**Kick-off: 40G QSFP+ SR4 optical transceiver**

Data-centre operators need pluggable modules that join a switch to parallel multimode fibre: four 10 Gb/s lanes each way at 850 nm, over 100 m of OM3. Technicians change them from the aisle with the switch running. They always unplug the fibre first. We plan 200,000 a year.

**Fits the cage (SFF-8436)**
- Body section 18.35 x 8.5 mm, with at least 52.4 mm of it in the cage.
- The cage's two side flaps catch 29.6 mm ahead of the stop face.
- Card edge 16.4 x 1.0 mm, ending 2.5 mm past the stop face and centred 2.75 mm from the label face. Plugging in pushes on it with up to 60 N.
- Outside the cage, when latched: at most 19 wide, 13.5 high and 20 mm long.

**Takes an MPO plug (IEC 61754-7)**
- Openings of 12.7 x 7.9 mm for its sleeve and 8.7 x 5.1 mm for its housing.
- Ferrule face 8.3 mm behind the catch.
- The plug is 9.54 mm across its latching ridges and 10.85 mm inside its sleeve. Its spring presses with up to 11.8 N.

**Handling**
- Latched, it holds against a 125 N pull.
- One finger releases it, without tools, with at most 10 N.
- The release survives a 30 N tug in any direction without bending.
- It returns by itself, so that a glance shows whether the module is latched.

**Running**
- Case 0 to 70 °C, dry indoor air, cooled only through the cage's heat sink on the face opposite the label.
- At most 1.5 W at 3.3 V.
- A fully loaded switch must stay within Class A emission limits.
- At most 50 g.

**Cost:** under 5 US dollars for all mechanical parts, without electronics, optics and fibre.

**Makers:** we have our own board, die-bonding, optical alignment and test lines. Regional suppliers offer machining, turning, sheet metal, mouldings, castings, extrusions, springs, rubber, plating, painting and laser welding.

# The design

**What pushes and pulls on it**

Four loads shape the mechanics. The cage flaps share 125 N, so each side takes 62.5 N. The plug's spring presses the ferrule back with 11.8 N. The host connector pushes the card forward with up to 60 N. A technician may tug the release with 30 N. None of these may shift the optical alignment, where 0.01 mm already costs light.

**Keeping the plug's force off the optics**

The shortest layout puts the lens directly behind the port. It loses, because 11.8 N would then press on the glue that holds the alignment, and the board would pass on its own movement. I put the optics on the board at mid-length and join them to the port with a bought jumper: two short MT ferrules on a 12-fibre ribbon. The front ferrule bears on a steel keeper, and the keeper on a cast bulkhead. The ribbon is bowed, with about 0.2 mm of slack.

Two 1.52 mm pegs of the cover locate the board. At 60 N their shear is 60 / (2 x 1.81) = 17 MPa. The pegs stand ahead of the optics, so this push does pass through the board under the lens, but at only 60 / (13.7 x 1.0) = 4.4 MPa.

**Which side of the board the light uses**

The standard sets the card's height. Inside the shells that leaves 4.35 mm on the heat-sink side and 1.35 mm on the label side. The lens is 2.9 mm high, so lens and dies go on the heat-sink side. Their heat must then leave through the board's back. Vias carry it to a silicone pad against the cover, and it crosses the seam into the base and the cage's sink. With 1.15 mm of pad over 8 x 5 mm at 5 W/mK, 1.5 W costs 8.6 K.

The lens block lies over the dies as a lid. One row of lenslets makes the light parallel, a 45° face turns it, and a second row focuses it into the fibres. It is moulded in polycarbonate. It is glued on after reflow, so it needs no costlier reflow-proof resin.

**Shells: zinc, split where the die can open**

Machining two such hollow shells 200,000 times a year would not fit the cost aim. Aluminium casting would save mass, but 50 g doesn't require it, and hot-chamber zinc fills 0.6 to 0.9 mm walls quickly with long die life. Both shells are zinc, plated with copper and nickel so that they conduct at the joint.

The seam lies 3.7 mm above the heat-sink face. All side recesses open onto it, so neither die needs slides. Screw holes, and the cover's cross holes for the release, are drilled in a jig.

For emissions, a 0.6 mm tongue on the base presses a conductive gasket in the cover's 0.8 mm groove, along both walls and across the bulkhead. The gasket goes from 0.75 to 0.6 mm, a 20% squeeze. Only a 3.8 mm slot for the ribbon passes the bulkhead.

**Holding and releasing are separate jobs**

If a thin slider held the flaps, 62.5 N a side would run through it into the release. Instead the flaps bear on cast shoulders in both shells, above and below each slider tip. The slider only lifts them: its crests stand at 9.15 mm from the centre, against 8.8 mm for the shoulders' edges.

A pull strap is the obvious release. The nose already stands 17.2 mm out of the cage, and the 2.8 mm left is too little to grip. A bail folds round the nose and adds no length. Its price is that the fibre must come out first, which the brief allows.

A fingernail enters a 9 mm wide notch behind the bar. The bail swings 60° on two pins. A tooth on each leg, 1.2 mm below and 2.2 mm behind the pivot, draws the slider forward by 2.2 - (2.2 cos 60° - 1.2 sin 60°) = 2.14 mm. Then a tab on each leg lands on a lug of the base, 0.15 mm before the slider's slots end, so a hard pull goes into pins and lugs.

Two sliders would need to be kept in step. One stamping of 0.4 mm stainless 304, bridged over the nose, does that with one part fewer. The bail is 0.45 mm stainless 420. A 30 N pull spread over its 17.85 mm span gives at most 30 x 17.85 / 8 = 67 N·mm in a 2.2 mm wide bar, or 900 MPa, so it is hardened after stamping.

**Springs that bring the bail home**

Two coil springs, 1.4 mm across with 0.25 mm wire, lie in troughs of the cover and push on the slider's hooks. Each gives about 1.25 N/mm: 1.75 N at rest and 4.4 N open. Together that is 8.8 N, against an estimated 6 N of drag from the flaps. The slider then turns the bail back. The flaps drag only until they leave its crests, with 1.28 mm to go, where the springs still give 2 x 1.25 x (1.4 + 1.28) = 6.7 N. From there they slide down the ramps and help to push it home. At the open end the finger needs about (8.8 + 6) x 2.5 / 10 = 3.7 N. It needs most earlier, where the 50° ramps lift the flaps. If the 6 N of drag is friction at 0.3, the flaps press with 20 N, and lifting them takes up to 20 x tan(50° + 17°) = 47 N. With 5 N from the springs, and the teeth then 2 mm below the pivot, the finger needs up to (47 + 5) x 2 / 10 = 10.4 N.

**A port in two materials**

The shells' mouth takes the plug's sleeve. The latch arms must spread 0.47 mm each, a strain of 0.9%, which zinc can't take without yielding. So housing and hooks belong to a separate receptacle in glass-filled PBT. Conductive nickel lacquer and a foam pad bond it to the shells. Metallised PEI would also work, but works against the cost aim.

**Bought parts**

Jumper, guide pins, laser and photodiode arrays, their two chips, and four M1.6 countersunk screws with locking patch are standard items, apart from the jumper's length. Thermal pad, foam and label are cut on steel-rule dies.

**Order of assembly**

1. Reflow the board, glue on the dies and bond their wires.
2. Align lens and rear ferrule together for the best light, and glue both to the board.
3. Fit guide pins, keeper and receptacle to the front ferrule.
4. Lay gasket, foam and thermal pad in the cover, swing in the slider, and press in the springs.
5. Lower the optical unit onto its pegs, close with the base and drive the screws.
6. Feed the bail's teeth along the slider's slots, drive the pins, test, and label.

**Check against the brief**

- Cage fit: met. Section 18.35 x 8.5 mm, 53.2 mm behind the nose step where at least 52.4 is asked, flaps caught 29.6 mm ahead of the stop face, card 16.4 x 1.0 mm and 2.5 mm past it.
- Nose: height and length met, 12.4 mm of 13.5 and 17.2 of 20. Width not shown: 18.9 mm over the pin heads leaves only 0.05 mm to spare on each side of the 19, so the pins must be driven fully home, and the tolerances of casting, plating and pins must be added up before release.
- MPO port: to be tested. The ferrule sits 8.3 mm behind the catch, but draft narrows both openings slightly, and the largest plug clears by an estimated 0.05 mm at its housing. 
- 60 N on the card and 11.8 N from the plug: to be tested. The pegs see 17 MPa, and the bulkhead takes the plug's force.
- 125 N hold: to be tested. I estimate 100 MPa on the shoulders.
- Finger force of 10 N: not yet met; up to 10.4 N by the sum above, where the ramps lift the flaps. The ramps must be made flatter before release, and the force then tested; the model still has the 50° ramps.
- 30 N tug: to be tested. Forced past its open stop, the bail's leg sees an estimated 890 MPa against a yield near 1,350. A sideways tug bends the legs across their 0.45 mm; that stress has still to be worked out.
- Self-return: to be tested, because the flaps' drag of 6 N is an estimate and the springs' 8.8 N has fallen to 6.7 N where the flaps leave the crests.
- Mass: met, 41 g of at most 50.
- 1.5 W: to be tested. Chips and lasers take 0.7 + 0.6 + 0.06 = 1.36 W, which leaves 0.14 W for the rest.
- Changing with the switch running: not shown. The card's contacts aren't in the model yet; they must join ground first, then supply, then signals.
- 70 °C case: to be tested. The driver should run about 25 K hotter, at 95 °C.
- 100 m reach: to be tested. The lens should lose 0.7 dB sending, and 1.2 dB when 0.01 mm off centre.
- Class A emissions: to be tested. The card's slot at the rear stays open, inside the cage.
- 5 dollars: not costed. Casting dies without slides, the one-piece slider and the lacquered PBT serve it, but the suppliers' prices must be gathered and summed before the dies are ordered.

Besides the finger force, two misses stay open, and one trade-off remains. With every size at its limit, the plated tongue needs 0.17 mm of room in the groove and has 0.15, so the groove must be widened. The ribbon's ends can likewise use up 0.21 mm against 0.2 of slack, so the ribbon must be bowed further. Neither change is in the model yet, and both need checking on first parts. The trade-off is that the plug is held by its sleeve closing over the hooks, not by the arms' stiffness.

design.py (build123d, millimetres) builds the pieces and their assembly, and ends with product, the parts list, where each made piece names the folder of its shop programs. Its other words: bodies: what moves as one, the first standing still; joins: how the copies of a body hold; joints: a tree, each at 0 in the pose drawn; holds_by: the pair that keeps a setting, or hand, or load; stops: copies that meet at the end of a range; loops: pins that close a linkage; springs: their two ends; order: each copy with the way it comes from, and how far; show: about six seconds of the product at work; stands: false if it is held, hung or bolted down; mounted: what a wall, door or bench holds; along: threaded on before the wire is fixed; part_of: the larger machine; limbs: a latch, tab or flap that bends as part of its piece; yearly: how many are made in a year; spec: the ratings, loads, sizes and flows of such a product; turn: leaves its place by turning; tools: tool points with their payload.

FILE: design.py
"""40G QSFP+ SR4 optical transceiver with a bail latch, label side up: nose at y = 0, card edge toward +y."""
from math import cos, radians, sin, sqrt, tan

from build123d import *


# Body: SFF-8436 QSFP module
HALF_W, LENGTH, BODY_H = 18.35 / 2, 69.6, 8.5
BODY_Z, SEAM_Z = 2.7, 6.4
TOP_Z = BODY_Z + BODY_H
STOP_Y = LENGTH - 4.2
SHOULDER_Y = STOP_Y - 29.6
STOP_X, STOP_Z = 8, BODY_Z + 1.5  # recess for the cage's stop tab
WALL_END, TAIL_Z, TAIL_WINDOW = 61.4, 5.1, ((4.8, 6.6), (66, 67.9))
LIP_X, LIP_END, LIP_T = 7.2, 66.8, 0.65
DRAFT, CORE_DRAFT, EDGE = 0.5, 2, 0.2
BASE_PARTING, COVER_PARTING = BODY_Z + 0.25, TOP_Z - 0.3

# Nose
NOSE_X, NOSE_Z, NOSE_END = 7.5, 11.6, 16.4
BLOCK_Y, BLOCK_Z = 7.1, 12.4
CHIN_Y, LEDGE_Z, LEDGE_END = 3, 2.5, 7.3
MOUTH_X, MOUTH_FLOOR, MOUTH_ROOF = 6.8, 0.65, 8.55
RIB_X, RIB_Y = 6.35, 1.2  # ribs in the mouth, which hold the receptacle
CHIN = [(0, BASE_PARTING), (2.3, MOUTH_FLOOR)]  # the bail's bar swings past this slope
NAIL_X, NAIL_Y = 4.5, 4.8  # notch for a fingernail behind the bail's bar
NOSE_POCKETS, NOSE_POCKET_DEPTH = [(1.4, (1, 3.6)), ((2.9, 4.6), (1.4, 3.6))], 0.3  # partly under the slider's bridge

# Side recesses: half width of the floor, and the y where it starts and ends
RECESS_Z = (4, 9.9)
RECESS = [(NOSE_X, (0, 9.5)), (8.65, (8.9, 26)), (7.85, (25.5, SHOULDER_Y + 1))]
TIP_POCKET_Z, TIP_POCKET_END = (5.7, 8.2), 38.6
SHOULDER_X, LEAD_OUT = 8.8, 1.8  # the shoulders stand lower than the ramps' crests, and a slope leads the cage's flaps out

# Rooms in the shells
FLOOR_Z, ROOF_Z = 3.6, 10.3
BAY_X, BAY_Y, KEEPER_BAY_X = 6.03, 9.8, 5.2
BULKHEAD, REAR_WALL = (14.9, 17.5), 60.4
FRONT_ROOM_X, REAR_ROOM_X, REAR_ROOM_Y = 3.55, 7.1, (40.55, 57.6)
BOSS_X, PIN_ROOM_X, PASSAGE_X, BROW_X = 5.7, 3, 1.9, 4
SIDE_ROOM = ((5.55, 7.15), (BULKHEAD[1], 28.7))
SEAT_X, SEATS_Y = 6.25, ((41.2, 44), (55.4, 57.1))  # the board lies on these ledges of the base
PEG_X, PEG_Y, PEG_D, PEG_HOLE_D = 4.9, 42.9, 1.52, 1.6  # two pegs of the cover locate it

# Seam: a tongue of the base presses a conductive gasket in a groove of the cover
SEAM_PATH = [(8.1, 57.4), (8.1, 39.55), (4.55, 39.55), (4.55, 16.5)]
SEAM_R, GROOVE_W, GROOVE_DEPTH, TONGUE_W, TONGUE_H = 0.9, 0.8, 1.1, 0.6, 0.5
GASKET_W, GASKET_H, SEAM_END_PLAY = 0.5, 0.75, 0.2

# Screws M1.6, with the precision head of 2.8 x 0.8, and label
SCREW_X, FRONT_SCREW_Y, REAR_SCREW_Y = 7.3, 11.2, 59
SCREW_D, SCREW_PITCH, HEAD_D, SINK_D, CLEAR_D = 1.6, 0.35, 2.8, 3.2, 1.8
FRONT_SCREW_L, REAR_SCREW_L, TAP_DEPTH, DRILL_DEPTH = 10, 8, 4.7, 5.3
LABEL_SIZE, LABEL_R, LABEL_Y, LABEL_SINK = (15.4, 25.2, 0.1), 1, 42.4, 0.15

# Bail and its shoulder pins
BAIL_T, BAIL_R, BAIL_X = 0.45, 0.68, 9.15
BAR_Y = (0.8, CHIN_Y)  # at rest the bar's rear edge lies on the base
PIVOT_Y, PIVOT_Z, FINGER_Y = 2.5, 10.3, (5, 6.1)
SWING = 60
PIN_D, PIN_HEAD_D, PIN_HEAD_H, PIN_PLAY = 1.2, 1.6, 0.2, 0.1
SHANK_D, SHANK_L, PIN_HOLE_D, PIN_HOLE_DEPTH = 0.9, 2.1, 0.8, 2.6  # the knurled shank is driven in up to the shoulder
JOURNAL_L = BAIL_X + PIN_PLAY - NOSE_X
PIN_PROFILE = [(0, -SHANK_L), (SHANK_D / 2 - 0.1, -SHANK_L), (SHANK_D / 2, 0.2 - SHANK_L), (SHANK_D / 2, 0), (PIN_D / 2, 0), (PIN_D / 2, JOURNAL_L),
               (PIN_HEAD_D / 2, JOURNAL_L), (PIN_HEAD_D / 2, JOURNAL_L + 0.1), (PIN_HEAD_D / 2 - 0.15, JOURNAL_L + PIN_HEAD_H), (0, JOURNAL_L + PIN_HEAD_H)]
TOOTH_Y, TOOTH_Z, TOOTH_X = 4.7, (PIVOT_Z - 1.2, PIVOT_Z), NOSE_X + 0.07  # front face, height and inner end of the drive tooth
# The open bail's stop: a tab, bent inward from each finger, lands on a lug of the base
TAB_Y, TAB_Z, TAB_ANGLE, TAB_FLAT, LUG_X = FINGER_Y[1] + 0.2, (7.3, 8.5), 50, 0.46, 8.55


def swung(y, z):
    """Where a point of the bail lies when it is open."""
    along, up, angle = y - PIVOT_Y, z - PIVOT_Z, radians(SWING)
    return PIVOT_Y + along * cos(angle) + up * sin(angle), PIVOT_Z - along * sin(angle) + up * cos(angle)


STROKE = TOOTH_Y - swung(TOOTH_Y, TOOTH_Z[0])[0]
LUG_TOP, LUG_HEEL = swung(TAB_Y, TAB_Z[0]), swung(TAB_Y + 1.2, TAB_Z[0])
LUG = [(BAR_Y[0], BASE_PARTING), (LUG_HEEL[0] + 0.05, BASE_PARTING), LUG_HEEL, LUG_TOP, (BAR_Y[0] + 0.05, LUG_TOP[1])]

# Slider
SLIDER_T, SLIDER_R, CHEEK_X, BRIDGE_Z, BRIDGE_Y = 0.4, 0.4, 7.8, 12.2, (0.8, 6.85)
NOTCH_X, NOTCH_DEPTH = 5.7, 1.9
ARM_Z, ARM_END, TIP_Z = (4.15, 9.75), 35.1, (5.85, 8.05)
ARM_X, HOOK_Y = 8.95, 38.1
EAR_X, EAR_Z = (5.7, 7.1), (5.15, 8.75)  # the hook's ears run behind a wall of each shell and keep the arm in
# Joggle, dive, and the ramp that lifts the cage's flap; it ends in a hook for the spring
ARM_PATH = [(CHEEK_X, BRIDGE_Y[1]), (CHEEK_X, 7.5), (ARM_X, 8.6), (ARM_X, 29), (8.05, 36.05), (ARM_X, 36.8), (ARM_X, HOOK_Y), (EAR_X[0], HOOK_Y)]
SLOT_Z = (PIVOT_Z - PIN_D / 2 - PIN_PLAY, PIVOT_Z + PIN_D / 2 + PIN_PLAY)
# The pin's slot turns down into the tooth's window, and the cheek's lower edge clears the lug; the bail stops before the slot ends
TRAVEL = STROKE + 0.15
SLOT_END, WINDOW_Y, WINDOW_Z = PIVOT_Y + PIN_D / 2 + TRAVEL, 6.2, 7.2
CHEEK_Y, CHEEK_Z = LUG_HEEL[0] + TRAVEL + 0.2, LUG_TOP[1] + 0.2
CHEEK = [(BRIDGE_Y[0], SLOT_Z[1], 0.2), (SLOT_END, SLOT_Z[1], 0.5), (SLOT_END, TOOTH_Z[0] + 0.2, 0.5), (WINDOW_Y, TOOTH_Z[0] - 0.6, 0.5),
         (WINDOW_Y, WINDOW_Z, 0.2), (TOOTH_Y, WINDOW_Z, 0.2), (TOOTH_Y, SLOT_Z[0], 0.2), (BRIDGE_Y[0], SLOT_Z[0], 0.2), (BRIDGE_Y[0], CHEEK_Z, 0.7),
         (CHEEK_Y - 0.6, CHEEK_Z, 0.5), (CHEEK_Y, LUG_HEEL[1], 0.5), (CHEEK_Y, 3.1, 0.5), (BRIDGE_Y[1], 3.1, 0.3), (BRIDGE_Y[1], ARM_Z[0], 0.2)]

# Return springs, each wholly in a trough of the cover
SPRING_D, SPRING_WIRE, SPRING_COILS, SPRING_FREE, SPRING_L, SPRING_X = 1.4, 0.25, 18, 9.6, 8.2, 6.35
SPRING_END = HOOK_Y - SLIDER_T / 2
SPRING_Y = SPRING_END - SPRING_L
TROUGH = SPRING_D / 2 + 0.1
SPRING_Z = SEAM_Z + TROUGH

# Port: IEC 61754-7 MPO adapter; IEC 61754-5 MT ferrule
PORT_Z, PORT_W, PORT_H, KEY_W, KEY_H = 4.5, 8.7, 5.1, 3.1, 0.7
FACE_Y, FLANGE_END, CATCH_Y, PORT_END = 2.3, 3.4, 2.3, 11.1
FLOAT = 0.08  # of the receptacle in the shells, beside and above it
END_DRAFT = 0.07  # what its draft takes off each face at its rear end
FLANGE_X, SIDE_SLOT_H = MOUTH_X - 0.05 - FLOAT, 3.7
# Each hook has a lead-in and a catch of 45 degrees; its head stands before the flange, inside the plug's sleeve of 10.85, which locks it
LATCH_H, LATCH_X, HEAD_X, LATCH_TIP_Y, CATCH_L = 2.4, (4.8, 5.95), (4.3, 5.35), 1.05, 0.5
SLEEVE_LEAD = 0.3  # chamfer by which the sleeve shuts a hook
LATCH_FLEX = 3.2  # degrees, to pass the plug's ridges of 9.54
# The windows behind the hooks and under the key slot open toward the rear, so that the mould's halves shut on a slope
SHUT_OFF, CATCH_X = 3, HEAD_X[0] + CATCH_L / 2
HOOK_WINDOW_X = CATCH_X - (PORT_END - CATCH_Y) * tan(radians(SHUT_OFF))
FERRULE_Y, FERRULE_W, FERRULE_H, FERRULE_L, FERRULE_PLAY = CATCH_Y + 8.3, 6.4, 2.5, 4, 0.05
COLLAR_W, COLLAR_H, COLLAR_L = 7, 3, 1.5
RECEPTACLE_END = FERRULE_Y + FERRULE_L - COLLAR_L - FERRULE_PLAY  # the collar's forward stop
GUIDE_D, GUIDE_PITCH, GUIDE_OUT, GUIDE_NECK = 0.7, 4.6, 2.8, 0.4
FIBRES, FIBRE_PITCH, FIBRE_D, RIBBON_W, RIBBON_T = 12, 0.25, 0.125, 3.2, 0.3
# The keeper has a slot for the ribbon and a fork for each guide pin
KEEPER_T, KEEPER_W, KEEPER_H, FORK_W, FORK_L = 0.3, 10, 7.2, GUIDE_NECK + 0.05, 0.6
FORK_X = ((GUIDE_PITCH - FORK_W) / 2, (GUIDE_PITCH + FORK_W) / 2)
KEEPER_SIDE = [(RIBBON_W / 2 + 0.08, -0.45, 0.2), (RIBBON_W / 2 + 0.08, FORK_L, 0.15), (FORK_X[0], FORK_L, 0.15), (FORK_X[0], -FORK_W / 2, 0.2),
               (FORK_X[1], -FORK_W / 2, 0.2), (FORK_X[1], KEEPER_H / 2, 0.5), (KEEPER_W / 2, KEEPER_H / 2, 0.5), (KEEPER_W / 2, -KEEPER_H / 2, 0.5)]
# Conductive foam bonds the receptacle to the cover and presses it onto the base
FOAM_SIZE, FOAM_Y, FOAM_SQUEEZE = (11, 3, 1.5), 11.5, 0.45
FOAM_Z = MOUTH_ROOF - FLOAT + FOAM_SIZE[2] - FOAM_SQUEEZE - END_DRAFT

# Board: SFF-8436 card edge, 16.4 x 1.0
BOARD_T, BOARD_PLAY, CARD_X, CARD_END, BEVEL = 1, 0.1, 8.2, STOP_Y + 2.5, 0.3
BOARD_Z = (TOP_Z - 2.25 - BOARD_T, TOP_Z - 2.25)
BOARD_X, BOARD_Y, NECK_X = REAR_ROOM_X - 0.25, (32.5, REAR_ROOM_Y[0] + 0.35, REAR_ROOM_Y[1] - 0.4, WALL_END + 0.3), BOSS_X - 0.4
BOARD_SIDE = [(FRONT_ROOM_X - 0.35, BOARD_Y[0], 0.5), (FRONT_ROOM_X - 0.35, BOARD_Y[1], 0.5), (BOARD_X, BOARD_Y[1], 0.5), (BOARD_X, BOARD_Y[2], 0.5),
              (NECK_X, BOARD_Y[2], 0.5), (NECK_X, BOARD_Y[3], 0.5), (CARD_X, BOARD_Y[3], 0.3), (CARD_X, CARD_END, 0.3)]

# Optics on the board's lower face
ARRAY_X, ARRAY_Y, ARRAY_SIZE = 1, 46.6, (1.2, 0.5, 0.15)
CHIP_X, CHIP_Y, CHIP_SIZE = 1.35, 48.05, (2.2, 1.85, 0.25)
WIRE_D, WIRE_LOOP, WIRE_INSET, WIRE_REACH = 0.025, 0.1, 0.08, 0.45  # gold wires, from inside a die's edge to a land outside it
LENS_W, LENS_Y, LENS_H, LID_H, BEAM_H = 8.6, (45, 50.8), 2.9, 1.6, COLLAR_H / 2 + 0.05
LENSLET_R, LENSLET_SAG, FOCUS = 0.25, 0.03, 0.4  # FOCUS: air before each lenslet
WELL_X, WELL_Y, WELL_DEPTH = 3.3, (LENS_Y[0] + 1, LENS_Y[1] - 1), ARRAY_SIZE[2] + FOCUS + LENSLET_SAG
WINDOW_X, WINDOW_H, WINDOW_END, POST_L = 1.65, 1, LENS_Y[0] + FOCUS + LENSLET_SAG, 1.4
BOW = 0.65  # of the ribbon past the lens's height: 0.2 of slack at a radius of 30

# The thermal pad lies on the board's upper face, behind the dies, and presses it onto its ledges
PAD_SIZE, PAD_Y, PAD_SQUEEZE, SHEET_R = (8, 5, 1.5), 48.5, 0.35, 0.5
PEDESTAL_Z = BOARD_Z[1] + PAD_SIZE[2] - PAD_SQUEEZE

CUT = Mode.SUBTRACT
PORT = Plane(origin=(0, 0, 0), x_dir=(-1, 0, 0), z_dir=(0, 1, 0))  # u across, v up, w along the module


def outline(corners):
    """A face from corners (u, v, radius)."""
    with BuildSketch() as sketch:
        Polygon(*[c[:2] for c in corners], align=None)
        for u, v, radius in corners:
            if radius:
                fillet(sketch.vertices().sort_by_distance((u, v, 0))[0], radius)
    face = sketch.face()
    return face if face.normal_at().Z > 0 else -face


def pad(u, v, w, radius=0, taper=DRAFT, edge=0, mode=Mode.ADD, plane=Plane.XY):
    """A drafted boss or pocket over v, widest at w[0]. u is a half width, or (from, to) for one on each side."""
    root = Plane(plane.offset(w[0]).origin, z_dir=plane.z_dir * (w[1] - w[0]))
    for u0, u1 in [u, (-u[1], -u[0])] if isinstance(u, tuple) else [(-u, u)]:
        face = plane.offset(w[0]) * outline([(a, b, radius) for a, b in ((u0, v[0]), (u1, v[0]), (u1, v[1]), (u0, v[1]))])
        solid = Solid.extrude(face, root.z_dir * abs(w[1] - w[0]))
        if taper:
            solid = solid.draft(solid.faces().filter_by(root, reverse=True), root, taper)
        if edge:
            solid = solid.fillet(edge, solid.faces().sort_by(Axis(root.origin, root.z_dir))[-1].edges())
        add(solid, mode=mode)


def core(u, v, w, radius=0.6, edge=0.35):
    """A cored pocket in a casting."""
    pad(u, v, w, radius, CORE_DRAFT, edge, CUT)


def around(size, y, margin):
    """Half width and span of the seat for a sheet."""
    return size[0] / 2 + margin, (y - size[1] / 2 - margin, y + size[1] / 2 + margin)


def bent_strip(path, thickness, radius):
    """The section of a strip along its middle line; radius is that inside the bends."""
    with BuildSketch() as sketch:
        with BuildLine():
            FilletPolyline(*path, radius=radius + thickness / 2)
        trace(line_width=thickness)
    return sketch.sketch


def both_sides(side):
    return side + [(-u, v, radius) for u, v, radius in reversed(side)]


def screw_places(y, z):
    return [Location((side * SCREW_X, y, z)) for side in (-1, 1)]


def seam(width, short=0):
    """The line of the seam's tongue, groove or gasket: along both walls and across the bulkhead."""
    side = [(SEAM_PATH[0][0], SEAM_PATH[0][1] - short), *SEAM_PATH[1:]]
    return bent_strip(side + [(-x, y) for x, y in reversed(side)], width, SEAM_R - width / 2)


def mouth(z):
    """One shell's half of the mouth and of the bays for the receptacle, which sits between ribs and shoulders, and the keeper."""
    for half_width, span in ((MOUTH_X, (-1, RIB_Y)), (RIB_X, (-1, FACE_Y + 1)), (MOUTH_X, (FACE_Y - 0.05, BAY_Y)),
                             (BAY_X, (BAY_Y - 1, RECEPTACLE_END + 0.05)), (KEEPER_BAY_X, (RECEPTACLE_END - 1, BULKHEAD[0] + 0.04))):
        pad(half_width, span, (SEAM_Z, z), mode=CUT)


def latch_room(recess_z, pocket_z, ear_z):
    """One shell's half of the shoulders' slopes, the tips' pockets and the ears' channels."""
    for side in (-1, 1):
        slope = outline([(side * SHOULDER_X, SHOULDER_Y - 0.1, 0), (side * SHOULDER_X, SHOULDER_Y, 0), (side * HALF_W, SHOULDER_Y + LEAD_OUT, 0),
                         (side * HALF_W, SHOULDER_Y - 0.1, 0)])
        extrude(Plane.XY.offset(SEAM_Z) * slope, recess_z - SEAM_Z, mode=CUT)
    span = (SPRING_END - TRAVEL - 0.3, TIP_POCKET_END)
    pad((SPRING_X, HALF_W + 1), span, (SEAM_Z, pocket_z), mode=CUT)
    pad((SPRING_X - TROUGH, SPRING_X + TROUGH), span, (SEAM_Z, ear_z), mode=CUT)


def base_casting():
    z = BASE_PARTING
    with BuildPart() as base:
        # Nose block, floor, tail and walls, drafted both ways from the parting
        pad(HALF_W, (CHIN_Y, NOSE_END), (z, 0), EDGE + 0.1, edge=EDGE)
        pad(HALF_W, (NOSE_END - 1, LENGTH), (z, BODY_Z), EDGE + 0.1, edge=EDGE)
        pad(HALF_W, (LEDGE_END, WALL_END), (z, RECESS_Z[0]))
        pad(HALF_W + 1, (0, LEDGE_END), (z, LEDGE_Z), taper=0, mode=CUT)
        pad(HALF_W, (WALL_END - 1, LENGTH), (z, TAIL_Z), EDGE + 0.1, edge=EDGE)
        pad(HALF_W, (SHOULDER_Y, WALL_END), (z, SEAM_Z))
        for half_width, span in RECESS:
            pad(half_width, span, (z, SEAM_Z))
        with BuildSketch(Plane.YZ):
            Polygon(*CHIN, (LEDGE_END + 1, MOUTH_FLOOR), (LEDGE_END + 1, z), align=None)
        extrude(amount=NOSE_X, both=True)
        # Lugs that stop the bail, tongue
        with BuildSketch(Plane.YZ):
            Polygon(*LUG, align=None)
        extrude(amount=LUG_X, both=True)
        extrude(Plane.XY.offset(SEAM_Z) * seam(TONGUE_W, SEAM_END_PLAY), TONGUE_H, dir=(0, 0, 1))
        # Mouth, a seat for the receptacle's drafted end, nail notch, ribbon passage, rooms
        mouth(MOUTH_FLOOR)
        pad(KEEPER_BAY_X, (PORT_END, RECEPTACLE_END - 0.2), (MOUTH_FLOOR, MOUTH_FLOOR + END_DRAFT))
        # Behind the flange the key slot's floor is too thin to mould in the receptacle, so it is a rib of the base
        pad(KEY_W / 2 - 0.1, (NAIL_Y + 0.05, RECEPTACLE_END - 0.2), (MOUTH_FLOOR, PORT_Z - PORT_H / 2 - KEY_H))
        core(NAIL_X, (CHIN_Y - 1, NAIL_Y), (0, MOUTH_FLOOR), edge=0)
        core(PIN_ROOM_X, (BULKHEAD[0] - 1, BULKHEAD[0] + 0.9), (SEAM_Z, FLOOR_Z), 0.4, 0)
        core(PASSAGE_X, (BULKHEAD[0] - 1, BULKHEAD[1] + 1), (SEAM_Z + TONGUE_H, FLOOR_Z), edge=0)
        for across, along in (SIDE_ROOM, (FRONT_ROOM_X, (BULKHEAD[1], REAR_ROOM_Y[0] + 1)), (REAR_ROOM_X, REAR_ROOM_Y),
                              (BOSS_X, (REAR_ROOM_Y[1] - 1, REAR_WALL))):
            core(across, along, (SEAM_Z, FLOOR_Z))
        latch_room(RECESS_Z[0], TIP_POCKET_Z[0], EAR_Z[0] - 0.2)
        # Board ledges, rear wall
        for start, end in SEATS_Y:
            pad((SEAT_X - 0.05, REAR_ROOM_X + 0.3), (start - 0.05, end + 0.05), (FLOOR_Z, SEAM_Z))
            pad((SEAT_X, REAR_ROOM_X - 0.15), (start, end), (SEAM_Z, BOARD_Z[0]))
        pad(BOSS_X - 0.15, (REAR_WALL, WALL_END - 0.05), (SEAM_Z, BOARD_Z[0] - 0.2))
        # Stop recess and the two windows in the tail
        core(STOP_X, (STOP_Y, LENGTH + 1), (BODY_Z, STOP_Z), edge=0)
        core(*TAIL_WINDOW, (TAIL_Z, STOP_Z), 0.2, 0)
    return base.part


def make_base():
    with BuildPart() as base:
        add(base_casting())
        with Locations(*screw_places(FRONT_SCREW_Y, SEAM_Z)):
            Hole(SCREW_D / 2, TAP_DEPTH)
            Hole((SCREW_D - SCREW_PITCH) / 2, DRILL_DEPTH)
        with Locations(*screw_places(REAR_SCREW_Y, SEAM_Z)):
            Hole(SCREW_D / 2)
    return base.part

def cover_casting():
    z = COVER_PARTING
    with BuildPart() as cover:
        # Nose, raised block, roof, walls and lip, drafted both ways from the parting; label recess
        pad(NOSE_X, (0, BLOCK_Y + 1), (z, NOSE_Z), edge=EDGE)
        pad(HALF_W, (BLOCK_Y, NOSE_END), (z, BLOCK_Z), edge=EDGE)
        pad(HALF_W, (BLOCK_Y, WALL_END), (z, TOP_Z), edge=EDGE)
        pad(HALF_W, (BLOCK_Y, WALL_END), (z, RECESS_Z[1]))
        pad(HALF_W, (SHOULDER_Y, WALL_END), (z, SEAM_Z))
        for half_width, span in RECESS:
            pad(half_width, span, (z, SEAM_Z))
        for face in (TOP_Z, TOP_Z - LIP_T):
            pad(LIP_X, (REAR_WALL, LIP_END), (z, face), 0.3)
        core(*around(LABEL_SIZE, LABEL_Y, 0.4), (TOP_Z, TOP_Z - LABEL_SINK), LABEL_R, 0)
        for across, along in NOSE_POCKETS:
            core(across, along, (NOSE_Z, NOSE_Z - NOSE_POCKET_DEPTH), 0.4, 0)
        # Mouth, the foam's seat, and the pocket that thins the brow
        mouth(MOUTH_ROOF)
        core(*around(FOAM_SIZE, FOAM_Y, 0.25), (MOUTH_ROOF, FOAM_Z), edge=0)
        core(BROW_X, (FLANGE_END + 0.8, BAY_Y - 1), (MOUTH_ROOF, ROOF_Z))
        # Rooms, cored up to just over the board and then to the roof
        over_board = BOARD_Z[1] + BOARD_PLAY
        core(*SIDE_ROOM, (SEAM_Z, ROOF_Z))
        core(FRONT_ROOM_X, (BULKHEAD[1], SEATS_Y[0][1] + 1), (SEAM_Z, ROOF_Z))
        core(REAR_ROOM_X, REAR_ROOM_Y, (SEAM_Z, over_board), edge=0)
        core(BOSS_X, (REAR_ROOM_Y[1] - 1, WALL_END + 1), (SEAM_Z, over_board + 0.1), edge=0)
        core(SEAT_X, (SEATS_Y[0][1], REAR_ROOM_Y[1] - 0.2), (over_board, ROOF_Z))
        core(NECK_X, (REAR_ROOM_Y[1] - 2, REAR_WALL), (over_board, ROOF_Z))
        # Pedestal, pegs, latch, spring troughs, groove
        pad(*around(PAD_SIZE, PAD_Y, 0.3), (ROOF_Z, PEDESTAL_Z), 0.6, CORE_DRAFT)
        with BuildSketch(Plane.XY.offset(over_board)):
            with Locations((-PEG_X, PEG_Y), (PEG_X, PEG_Y)):
                Circle(PEG_D / 2)
        extrude(amount=-BOARD_T, taper=1)
        latch_room(RECESS_Z[1], TIP_POCKET_Z[1], EAR_Z[1] + 0.2)
        pad((SPRING_X - TROUGH, SPRING_X + TROUGH), (SPRING_Y, SPRING_END), (SEAM_Z, SPRING_Z + TROUGH), mode=CUT)
        extrude(Plane.XY.offset(SEAM_Z) * seam(GROOVE_W), GROOVE_DEPTH, dir=(0, 0, 1), mode=CUT)
    return cover.part


def make_cover():
    with BuildPart() as cover:
        add(cover_casting())
        with Locations(*screw_places(FRONT_SCREW_Y, BLOCK_Z), *screw_places(REAR_SCREW_Y, TOP_Z)):
            CounterSinkHole(CLEAR_D / 2, SINK_D / 2, counter_sink_angle=90)
        with Locations(*[Location((side * NOSE_X, PIVOT_Y, PIVOT_Z), (0, side * 90, 0)) for side in (-1, 1)]):
            Hole(PIN_HOLE_D / 2, PIN_HOLE_DEPTH)
    return cover.part


def slider_side(root_z, arm_end, tip):
    """Cheek, arm and tip seen from the side, from the bridge round to the bridge."""
    return [(BRIDGE_Y[0], root_z, 0), *CHEEK, (arm_end, ARM_Z[0], 0.3), (arm_end, TIP_Z[0], 0.15), *tip,
            (arm_end, TIP_Z[1], 0.15), (arm_end, ARM_Z[1], 0.3), (BRIDGE_Y[1], ARM_Z[1], 0.2), (BRIDGE_Y[1], root_z, 0)]


def make_slider():
    middle = BRIDGE_Z - SLIDER_T / 2
    with BuildPart() as slider:
        extrude(Plane.XZ.offset(-BRIDGE_Y[1]) * bent_strip([(0, middle), (CHEEK_X, middle), (CHEEK_X, 0)], SLIDER_T, SLIDER_R), BRIDGE_Y[1], dir=(0, -1, 0))
        extrude(bent_strip(ARM_PATH, SLIDER_T, SLIDER_R), RECESS_Z[1] + 0.5, dir=(0, 0, 1))
        extrude(Plane.YZ * outline(slider_side(BRIDGE_Z + 1, ARM_END, [(HOOK_Y + 1, z, 0) for z in TIP_Z])), HALF_W + 1, mode=Mode.INTERSECT)
        mirror(about=Plane.YZ)
        pad(EAR_X, EAR_Z, (SPRING_END, SPRING_END + SLIDER_T), 0.2, 0, plane=PORT)
        with BuildSketch(Plane.XY.offset(BRIDGE_Z)):
            with BuildLine():
                arc = ThreePointArc((-NOTCH_X, BRIDGE_Y[0]), (0, BRIDGE_Y[0] + NOTCH_DEPTH), (NOTCH_X, BRIDGE_Y[0]))
                Line(arc @ 1, arc @ 0)
            make_face()
        extrude(amount=-SLIDER_T, mode=CUT)
    return slider.part


def bail_side(root_z, tooth_end, tab_end):
    """A leg seen from the side, from the bar round to the bar: pivot lobe, tooth, relief, stop tab, finger, fork."""
    return [(BAR_Y[0], root_z, 0), (BAR_Y[0], 12.2, 2), (3.7, 12.2, 0.6), (3.7, TOOTH_Z[1], 0.3), (tooth_end, TOOTH_Z[1], 0), (tooth_end, TOOTH_Z[0], 0),
            (3.7, TOOTH_Z[0], 0.28), (3.7, TAB_Z[1], 0.28), (tab_end, TAB_Z[1], 0), (tab_end, TAB_Z[0], 0), (FINGER_Y[1], TAB_Z[0], 0.18),
            (FINGER_Y[1], 3.3, 0.53), (FINGER_Y[0], 3.3, 0.53), (FINGER_Y[0], 7.1, 0.4), (4, 7.1, 0.4), (BAR_Y[1], LEDGE_Z + 0.2, 1), (BAR_Y[1], root_z, 0)]


def make_bail():
    leg, root, angle = BAIL_X - BAIL_T / 2, TOOTH_Y - BAIL_R, radians(TAB_ANGLE)
    setback = (BAIL_R + BAIL_T / 2) * tan(angle / 2)
    knee, reach = TAB_Y + setback, setback + TAB_FLAT
    tooth = [(leg, root - 0.1), (leg, TOOTH_Y + BAIL_T / 2), (TOOTH_X, TOOTH_Y + BAIL_T / 2)]
    tab = [(leg, TAB_Y - 0.1), (leg, knee), (leg - reach * sin(angle), knee + reach * cos(angle))]
    with BuildPart() as bail:
        extrude(Plane.XZ * bent_strip([(0, BAIL_T / 2), (leg, BAIL_T / 2), (leg, BLOCK_Z)], BAIL_T, BAIL_R), BLOCK_Y, dir=(0, 1, 0))
        extrude(Plane.YZ * outline(bail_side(-1, root, TAB_Y)), HALF_W, mode=Mode.INTERSECT)
        for path, (low, high) in ((tooth, TOOTH_Z), (tab, TAB_Z)):
            extrude(Plane.XY.offset(low) * bent_strip(path, BAIL_T, BAIL_R), high - low, dir=(0, 0, 1))
        with Locations(Location((BAIL_X, PIVOT_Y, PIVOT_Z), (0, 90, 0))):
            Hole((PIN_D + PIN_PLAY) / 2, BAIL_T)
        mirror(about=Plane.YZ)
    return bail.part


def make_pivot_pin():
    with BuildPart() as pin:
        with BuildSketch(Plane.XZ):
            Polygon(*PIN_PROFILE, align=None)
        revolve(axis=Axis.Z)
    return pin.part


def make_spring():
    with BuildPart() as spring:
        with BuildSketch():
            Circle(SPRING_D / 2)
            Circle(SPRING_D / 2 - SPRING_WIRE, mode=CUT)
        extrude(amount=SPRING_L)
    return spring.part


def make_screw(length):
    with BuildPart() as screw:
        with BuildSketch(Plane.XZ):
            Polygon((0, 0), (HEAD_D / 2, 0), (HEAD_D / 2, (HEAD_D - SINK_D) / 2), (SCREW_D / 2, (SCREW_D - SINK_D) / 2),
                    (SCREW_D / 2, 0.2 - length), (SCREW_D / 2 - 0.2, -length), (0, -length), align=None)
        revolve(axis=Axis.Z)
        for plane in (Plane.XZ, Plane.YZ):
            with BuildSketch(plane):
                Polygon((-0.9, 0), (-0.25, -0.9), (0.25, -0.9), (0.9, 0), align=None)
            extrude(amount=0.22, both=True, mode=CUT)
    return screw.part


def port_core():
    """The hollow that is open to the front: the port and the key slot."""
    with BuildPart() as hollow:
        pad(PORT_W / 2 + 0.04, (-PORT_H / 2 - 0.04, PORT_H / 2 + 0.04), (FACE_Y, PORT_END), 0.3, plane=PORT)
        pad(KEY_W / 2 + 0.04, (-PORT_H / 2 - KEY_H - 0.02, 0), (FACE_Y, PORT_END), plane=PORT)
    return hollow.part


def side_core():
    """The hollow that is open to both sides: the gaps in the flange and the slots round the latch arms."""
    with BuildPart() as hollow:
        pad(MOUTH_X, (-SIDE_SLOT_H / 2, SIDE_SLOT_H / 2), (FACE_Y, FLANGE_END), plane=PORT)
        for slot in ((LATCH_H / 2, SIDE_SLOT_H / 2 - 0.05), (0.05 - SIDE_SLOT_H / 2, -LATCH_H / 2)):
            pad(RIB_X - 0.1, slot, (FLANGE_END, PORT_END), plane=PORT)
    return hollow.part


def hook_core():
    """The hollow that is open to the rear: the key slot's floor behind the flange, a window behind each hook that ends in its catch, and the ferrule's pocket."""
    blade = [(HOOK_WINDOW_X - 0.02, RECEPTACLE_END, 0), (HOOK_WINDOW_X, PORT_END, 0), (HEAD_X[0], CATCH_Y - CATCH_L / 2, 0),
             (LATCH_X[0], CATCH_Y + CATCH_L / 2, 0), (LATCH_X[0] + 0.1, RECEPTACLE_END, 0)]
    with BuildPart() as hollow:
        pad(KEY_W / 2 + 0.15, (-PORT_Z, 0), (RECEPTACLE_END, FLANGE_END), plane=PORT)
        split(bisect_by=Plane(Location((0, FLANGE_END, -PORT_H / 2 - KEY_H), (SHUT_OFF, 0, 0))), keep=Keep.BOTTOM)
        with BuildSketch():
            add(outline(blade))
            mirror(about=Plane.YZ)
        extrude(amount=LATCH_H / 2 + 0.1, both=True)
        pad(FERRULE_W / 2 + FERRULE_PLAY, (-FERRULE_H / 2 - FERRULE_PLAY, FERRULE_H / 2 + FERRULE_PLAY), (RECEPTACLE_END, PORT_END), plane=PORT)
    return hollow.part


def make_receptacle():
    """MPO port with two latch arms, about the port's axis."""
    height = (MOUTH_FLOOR - PORT_Z, MOUTH_ROOF - FLOAT - PORT_Z)
    hook = [(LATCH_X[1], FLANGE_END, 0), (HEAD_X[0], FLANGE_END, 0), (HEAD_X[0], LATCH_TIP_Y + 0.75, 0.3), (LATCH_X[0] + 0.05, LATCH_TIP_Y, 0.15),
            (HEAD_X[1] - SLEEVE_LEAD, LATCH_TIP_Y, 0.15), (HEAD_X[1], LATCH_TIP_Y + SLEEVE_LEAD, 0.3), (HEAD_X[1], FACE_Y + 0.1, 0.3)]
    with BuildPart() as receptacle:
        pad(FLANGE_X, height, (FLANGE_END, FACE_Y), plane=PORT)
        pad(LATCH_X[1], height, (FLANGE_END, RECEPTACLE_END), plane=PORT)
        add([port_core(), side_core()], mode=CUT)
        with BuildSketch():
            add(outline(hook))
            mirror(about=Plane.YZ)
        extrude(amount=LATCH_H / 2, both=True)
        add(hook_core(), mode=CUT)
    return receptacle.part


def make_ferrule():
    """Short MT ferrule, its face at y = 0."""
    with BuildPart() as ferrule:
        with BuildSketch(PORT):
            Rectangle(FERRULE_W, FERRULE_H)
        extrude(amount=FERRULE_L)
        with BuildSketch(PORT.offset(FERRULE_L)):
            Rectangle(COLLAR_W, COLLAR_H)
        extrude(amount=-COLLAR_L)
        with BuildSketch(PORT):
            with GridLocations(GUIDE_PITCH, 0, 2, 1):
                Circle(GUIDE_D / 2)
            with GridLocations(FIBRE_PITCH, 0, FIBRES, 1):
                Circle(FIBRE_D / 2)
        extrude(amount=FERRULE_L, mode=CUT)
    return ferrule.part


def make_ribbon():
    """Twelve fibres from the port's ferrule to the lens's, bowed in two S bends of one radius."""
    rise, length = BOARD_Z[0] - BEAM_H - PORT_Z, LENS_Y[0] - FERRULE_Y
    crest = FERRULE_L + (length - 2 * FERRULE_L) / (1 + sqrt(BOW / (rise + BOW)))
    levels = [Vector(FERRULE_L, 0), Vector(crest, rise + BOW), Vector(length - FERRULE_L, rise)]
    with BuildPart() as ribbon:
        with BuildSketch(Plane.YZ):
            with BuildLine():
                for start, end in zip(levels, levels[1:]):
                    bend = TangentArc(start, (start + end) / 2, tangent=(1, 0))
                    TangentArc(bend @ 1, end, tangent=bend % 1)
            trace(line_width=RIBBON_T)
        extrude(amount=RIBBON_W / 2, both=True)
        with BuildSketch(PORT, Location((0, length - FERRULE_L, rise)) * PORT.location):
            with GridLocations(FIBRE_PITCH, 0, FIBRES, 1):
                Circle(FIBRE_D / 2)
        extrude(amount=FERRULE_L)
    return ribbon.part


def make_guide_pin():
    r, neck, groove = GUIDE_D / 2, GUIDE_NECK / 2, FERRULE_L + KEEPER_T + 0.1
    with BuildPart() as pin:
        with BuildSketch(Plane.XY):
            Polygon((0, -GUIDE_OUT), (0.1, -GUIDE_OUT), (r, 0.45 - GUIDE_OUT), (r, FERRULE_L), (neck, FERRULE_L), (neck, groove),
                    (r, groove), (r, groove + 0.5), (0, groove + 0.5), align=None)
        revolve(axis=Axis.Y)
    return pin.part


def make_keeper():
    """Its forks lie in the guide pins' grooves, and it backs the ferrule."""
    with BuildPart() as keeper:
        extrude(outline(both_sides(KEEPER_SIDE)), KEEPER_T)
    return keeper.part


def make_board():
    with BuildPart() as board:
        extrude(outline(both_sides(BOARD_SIDE)), BOARD_T)
        with BuildSketch(Plane.YZ):
            with Locations((CARD_END, 0), (CARD_END, BOARD_T)):
                RegularPolygon(BEVEL, 4)
        extrude(amount=CARD_X, both=True, mode=CUT)
        with Locations((-PEG_X, PEG_Y), (PEG_X, PEG_Y)):
            Hole(PEG_HOLE_D / 2)
    return board.part


def make_lens():
    """A lid over the dies and their wires. Twelve lenslets make the light parallel, a mirror turns it, and twelve more focus it on the fibres
    of the ferrule, which sits on two posts and shuts their window."""
    tip, sunk = 0.4, LENSLET_R - LENSLET_SAG
    with BuildPart() as lens:
        pad(LENS_W / 2, (LENS_Y[0] - 1, LENS_Y[1]), (0, LID_H), 0.4, 1)
        pad(COLLAR_W / 2, (LENS_Y[0] - 1, ARRAY_Y + 2), (LID_H, LENS_H), 0.4, 1)
        split(bisect_by=PORT.offset(LENS_Y[0]))
        pad(WELL_X, WELL_Y, (0, WELL_DEPTH), 0.2, 2, mode=CUT)
        pad(WINDOW_X, (BEAM_H - WINDOW_H / 2, BEAM_H + WINDOW_H / 2), (LENS_Y[0], WINDOW_END), 0.2, 2, mode=CUT, plane=PORT)
        with BuildSketch(PORT.offset(LENS_Y[0])):
            with Locations((0, BEAM_H)), GridLocations(GUIDE_PITCH, 0, 2, 1):
                Circle(GUIDE_D / 2)
        extrude(amount=-POST_L)
        chamfer(lens.faces().sort_by(Axis.Y)[:2].edges(), 0.15)
        with BuildSketch(Plane.YZ):  # the 45 degree mirror
            Polygon((ARRAY_Y + tip, BEAM_H - tip), (ARRAY_Y + tip + 0.3, BEAM_H - tip), (ARRAY_Y + tip + 0.4, LENS_H),
                    (ARRAY_Y - tip - 0.1, LENS_H), (ARRAY_Y - tip, BEAM_H + tip), align=None)
        extrude(amount=2, both=True, mode=CUT)
        for place, turn in (((0, ARRAY_Y, WELL_DEPTH + sunk), 90), ((0, WINDOW_END + sunk, BEAM_H), 0)):
            with Locations(place), GridLocations(FIBRE_PITCH, 0, FIBRES, 1):
                Sphere(LENSLET_R, rotation=(turn, 0, 90))
    return lens.part


def bond_lands(side):
    """Where a chip's wires land on the board, from its middle: four pairs behind it; ground, supply, clock, data and ground beside it."""
    behind = [(side * (3.5 - k) * FIBRE_PITCH, CHIP_SIZE[1] / 2 + WIRE_REACH) for k in range(8)]
    return behind + [(side * (CHIP_SIZE[0] / 2 + WIRE_REACH), (k - 2) * 0.35) for k in range(5)]

def wired_die(size, ends):
    """A bare die, face up, with a gold wire from its nearest edge to each end. The wires are bonded once it is on the board"""
    x_in, y_in = size[0] / 2 - WIRE_INSET, size[1] / 2 - WIRE_INSET
    with BuildPart() as die:
        Box(*size, align=(Align.CENTER, Align.CENTER, Align.MIN))
        for x, y, z in ends:
            start = (max(-x_in, min(x, x_in)), min(y, y_in), size[2] - WIRE_D)
            loop = Edge.make_three_point_arc(start, ((start[0] + x) / 2, (start[1] + y) / 2, CHIP_SIZE[2] + WIRE_LOOP), (x, y, z))
            with BuildSketch(Plane(loop @ 0, z_dir=loop % 0)):
                Circle(WIRE_D / 2)
            sweep(path=loop)
    return die.part


def make_chip(side):
    return wired_die(CHIP_SIZE, [(x, y, 0) for x, y in bond_lands(side)])


def make_array():
    """Four lasers or photodiodes: the anodes are wired straight to their chip, and the underside is the common cathode."""
    reach = CHIP_Y - CHIP_SIZE[1] / 2 + WIRE_INSET - ARRAY_Y
    return wired_die(ARRAY_SIZE, [((k - 1.5) * FIBRE_PITCH, reach, CHIP_SIZE[2]) for k in range(4)])


def make_seam_gasket():
    with BuildPart() as gasket:
        extrude(seam(GASKET_W, SEAM_END_PLAY), GASKET_H, dir=(0, 0, 1))
    return gasket.part


def make_sheet(size, radius=SHEET_R):
    """Thermal pad, foam or label."""
    with BuildPart() as sheet:
        with BuildSketch():
            RectangleRounded(*size[:2], radius)
        extrude(amount=size[2])
    return sheet.part


if __name__ == "__main__":
    under_board = Location((0, 0, BOARD_Z[0]), (0, 180, 0))
    ferrule_face = Location((0, FERRULE_Y, PORT_Z))
    pin, spring, guide, ferrule, array = make_pivot_pin(), make_spring(), make_guide_pin(), make_ferrule(), make_array()
    front_screw, rear_screw = make_screw(FRONT_SCREW_L), make_screw(REAR_SCREW_L)
    assembly = Compound(children=[
        Location() * make_base(),  # Base-1
        Location() * make_cover(),  # Cover-1
        Location() * make_slider(),  # Slider-1
        Location() * make_bail(),  # Bail-1
        *[Location((side * NOSE_X, PIVOT_Y, PIVOT_Z), (0, side * 90, 0)) * pin for side in (-1, 1)],  # Pivot pin
        *[Location((side * SPRING_X, SPRING_Y, SPRING_Z), (-90, 0, 0)) * spring for side in (-1, 1)],  # Return spring
        *[place * front_screw for place in screw_places(FRONT_SCREW_Y, BLOCK_Z)],  # Front screw
        *[place * rear_screw for place in screw_places(REAR_SCREW_Y, TOP_Z)],  # Rear screw
        Location((0, 0, PORT_Z)) * make_receptacle(),  # Receptacle-1
        ferrule_face * ferrule,  # Ferrule-1
        Location((0, LENS_Y[0], BOARD_Z[0] - BEAM_H), (0, 0, 180)) * ferrule,  # Ferrule-2
        ferrule_face * make_ribbon(),  # Fibre ribbon-1
        *[Location((side * GUIDE_PITCH / 2, FERRULE_Y, PORT_Z)) * guide for side in (-1, 1)],  # Guide pin
        Location((0, BULKHEAD[0], PORT_Z), (90, 0, 0)) * make_keeper(),  # Pin keeper-1
        Location((0, 0, BOARD_Z[1]), (0, 180, 0)) * make_board(),  # Circuit board-1
        under_board * make_lens(),  # Lens block-1
        under_board * Location((-ARRAY_X, ARRAY_Y, 0)) * array,  # Laser array-1
        under_board * Location((ARRAY_X, ARRAY_Y, 0)) * array,
        under_board * Location((-CHIP_X, CHIP_Y, 0)) * make_chip(-1),  # Driver chip-1
        under_board * Location((CHIP_X, CHIP_Y, 0)) * make_chip(1),  # Amplifier chip-1
        Location((0, PAD_Y, PEDESTAL_Z - PAD_SIZE[2])) * make_sheet(PAD_SIZE),  # Thermal pad-1
        Location((0, FOAM_Y, FOAM_Z - FOAM_SIZE[2])) * make_sheet(FOAM_SIZE),  # Port gasket-1
        Location((0, 0, SEAM_Z + GROOVE_DEPTH - GASKET_H)) * make_seam_gasket(),  # Seam gasket-1
        Location((0, LABEL_Y, TOP_Z - LABEL_SINK)) * make_sheet(LABEL_SIZE, LABEL_R),  # Label-1
    ])


def screw(length):
    return {"bought": f"countersunk cross-recess screw M1.6x{length}, small head, with locking patch",
            "material": "stainless steel 304", "finish": "stainless steel",
            "threads": [{"male": True, "d": SCREW_D, "pitch": SCREW_PITCH, "from": [0, 0, -1], "to": [0, 0, -length]}]}


JUMPER = "jumper of two short MT ferrules on a bend-insensitive 12-fibre OM3 ribbon"
CHIPS, ARRAYS = ["Driver chip-1", "Amplifier chip-1"], ["Laser array-1", "Photodiode array-1"]
DOWN, UP, FRONT = [0, 0, -1], [0, 0, 1], [0, -1, 0]

product = {
    "name": "40G QSFP+ SR4 optical transceiver",
    "yearly": 200000,
    "pieces": {
        "Base": {"folder": "base", "material": "zinc", "finish": "nickel"},
        "Cover": {"folder": "cover", "material": "zinc", "finish": "nickel"},
        "Slider": {"folder": "slider", "material": "stainless steel 304", "finish": "stainless steel"},  # half-hard strip
        "Bail": {"folder": "bail", "material": "stainless steel 420", "finish": "stainless steel"},
        "Pivot pin": {"folder": "pivot_pin", "material": "stainless steel 420", "finish": "stainless steel"},
        "Return spring": {"folder": "return_spring", "material": "stainless steel 304", "finish": "stainless steel"},
        "Receptacle": {"folder": "receptacle", "material": "PBT-GF30 V0", "finish": "#cdc7c4 paint", "inside": "dark grey plastic"},
        "Pin keeper": {"folder": "pin_keeper", "material": "stainless steel 304", "finish": "stainless steel"},
        "Circuit board": {"folder": "circuit_board", "material": "FR4", "finish": "#b5702e plastic"},
        "Lens block": {"folder": "lens_block", "material": "PC", "finish": "clear"},
        "Thermal pad": {"folder": "thermal_pad", "material": "silicone", "finish": "grey rubber"},  # ceramic-filled, 5 W/mK
        "Seam gasket": {"folder": "seam_gasket", "material": "silicone", "finish": "grey rubber"},  # filled with nickel-graphite
        "Port gasket": {"folder": "port_gasket", "material": "foam", "finish": "grey rubber"},  # nickel-plated, conductive
        "Label": {"folder": "label", "material": "PET", "finish": "#e4e4ee plastic"},
        "Front screw": screw(FRONT_SCREW_L),
        "Rear screw": screw(REAR_SCREW_L),
        "Ferrule": {"bought": JUMPER, "material": "PPS-GF40", "finish": "#232b38 plastic"},
        "Fibre ribbon": {"bought": JUMPER, "material": "glass", "finish": "#5fd0c8 plastic"},
        "Guide pin": {"bought": "MT guide pin 0.7, grooved", "material": "stainless steel 420", "finish": "stainless steel"},
        "Laser array": {"bought": "VCSEL array 4 x 10 Gb/s 850 nm 0.06 W", "finish": "gold"},
        "Photodiode array": {"bought": "PIN photodiode array 4 x 10 Gb/s 850 nm", "finish": "gold"},
        "Driver chip": {"bought": "quad VCSEL driver chip 3.3 V 0.7 W", "finish": "dark grey plastic"},
        "Amplifier chip": {"bought": "quad transimpedance and limiting amplifier chip 3.3 V 0.6 W", "finish": "dark grey plastic"},
    },
    "bodies": {"shell": ["Base-1"], "bail": ["Bail-1"], "slider": ["Slider-1"]},
    "joins": [["Pivot pin-1", "Cover-1", "press"], ["Pivot pin-2", "Cover-1", "press"], ["Label-1", "Cover-1", "glue"],
              ["Lens block-1", "Circuit board-1", "glue"], ["Ferrule-2", "Circuit board-1", "glue"],  # once moved together to the best light
              ["Thermal pad-1", "Cover-1", "glue"], ["Port gasket-1", "Cover-1", "glue"],  # self-adhesive
              *[[die, "Circuit board-1", "glue"] for die in CHIPS + ARRAYS]],  # silver adhesive, each die on its own paddle
    "joints": [
        {"name": "bail", "type": "hinge", "on": "shell", "moves": "bail", "at": [0, PIVOT_Y, PIVOT_Z], "axis": [-1, 0, 0], "range": [0, SWING], "holds_by": "hand"},
        {"name": "release", "type": "slide", "on": "shell", "moves": "slider", "at": [0, HOOK_Y, SEAM_Z], "axis": FRONT, "range": [0, TRAVEL]},
    ],
    "stops": [{"joint": "bail", "at": 0, "between": ["Bail-1", "Base-1"]},
              {"joint": "bail", "at": SWING, "between": ["Bail-1", "Base-1"]},
              {"joint": "release", "at": TRAVEL, "between": ["Slider-1", "Pivot pin-1"]}],
    # The teeth bear only on their windows' front edges, where the springs keep them
    "loops": [{"type": "slot", "between": ["slider", "bail"], "at": [CHEEK_X, TOOTH_Y, TOOTH_Z[0]], "axis": [1, 0, 0], "along": UP}],
    "limbs": [{"name": f"{hand} plug latch", "of": "Receptacle-1", "at": [side * sum(LATCH_X) / 2, PORT_END, 0], "axis": [0, 0, side], "range": [0, LATCH_FLEX],
               "box": [[min(side * 4, side * RIB_X), 0, -LATCH_H / 2 - 0.2], [max(side * 4, side * RIB_X), PORT_END, LATCH_H / 2 + 0.2]]}
              for hand, side in (("left", -1), ("right", 1))],
    "springs": [{"copy": f"Return spring-{n}", "from": ["shell", [side * SPRING_X, SPRING_Y, SPRING_Z]], "to": ["slider", [side * SPRING_X, SPRING_END, SPRING_Z]]}
                for n, side in ((1, -1), (2, 1))],
    "order": [
        {"put": ["Cover-1"]},
        {"put": ["Seam gasket-1", "Port gasket-1", "Thermal pad-1"], "from": DOWN, "travel": 10},
        {"put": ["Slider-1"], "turn": {"at": [0, BRIDGE_Y[1], BRIDGE_Z], "axis": [-1, 0, 0], "angle": 12}, "from": FRONT, "travel": 40},
        {"put": ["Return spring-1", "Return spring-2"], "from": DOWN, "travel": 10},
        {"group": "optics", "steps": [
            {"put": ["Circuit board-1"]},
            {"put": CHIPS, "from": DOWN, "travel": 5},
            {"put": ARRAYS, "from": DOWN, "travel": 5},
            {"put": ["Lens block-1"], "from": DOWN, "travel": 5},
            {"put": ["Ferrule-1", "Ferrule-2", "Fibre ribbon-1"], "from": FRONT, "travel": 15},
            {"put": ["Guide pin-1", "Guide pin-2"], "from": FRONT, "travel": 10},
            {"put": ["Pin keeper-1"], "from": DOWN, "travel": 10},
            {"put": ["Receptacle-1"], "from": FRONT, "travel": 10}]},
        {"put": ["@optics"], "from": DOWN, "travel": 15},
        {"put": ["Base-1"], "from": DOWN, "travel": 15},
        {"put": ["Front screw-1", "Front screw-2", "Rear screw-1", "Rear screw-2"], "from": UP, "travel": 12},
        {"put": ["Bail-1"], "turn": {"at": [0, TOOTH_Y, TOOTH_Z[0]], "axis": [-1, 0, 0], "angle": 48}, "path": [[0, 0, 0.96], [0, -10, 0]]},
        {"put": ["Pivot pin-1"], "from": [-1, 0, 0], "travel": 6},
        {"put": ["Pivot pin-2"], "from": [1, 0, 0], "travel": 6},
        {"put": ["Label-1"], "from": UP, "travel": 5},
    ],
    "show": [{"move": {"bail": SWING}, "seconds": 1.5}, {"move": {"bail": 0}, "seconds": 1},
             {"move": {"bail": SWING}, "seconds": 2}, {"move": {"bail": 0}, "seconds": 1.5}],
    "stands": False, "mounted": ["Base-1"], "part_of": "network switch",  # the cage holds both shells
    "spec": {
        "size": [None, LENGTH, BLOCK_Z], "grams": 41, "volts": 3.3, "watts": 1.5,
        "mates": [["Base-1", "QSFP module"], ["Receptacle-1", "MPO adapter"],  # takes the plug's housing and key
                  ["Base-1", "MPO adapter"]],  # the shells' mouth takes its sleeve
        "swap": {"pull": FRONT, "grip": "Bail-1", "release": "bail", "tools": False},
        "work": [{"drive": "bail", "by": "finger", "out": "release", "travel": 2, "newtons": 15}],
        "loads": [{"on": "Ferrule-1", "newtons": 11.8, "way": [0, 1, 0], "at": [0, FERRULE_Y, PORT_Z]},
                  {"on": "Receptacle-1", "newtons": 11.8, "way": FRONT, "at": [CATCH_X, CATCH_Y, PORT_Z]},
                  {"on": "Circuit board-1", "newtons": 60, "way": FRONT, "at": [0, CARD_END, sum(BOARD_Z) / 2]},
                  {"on": "Cover-1", "newtons": 125, "way": FRONT, "at": [0, NOSE_END, NOSE_Z]},
                  {"joint": "bail", "newtons": 30}],
    },
}
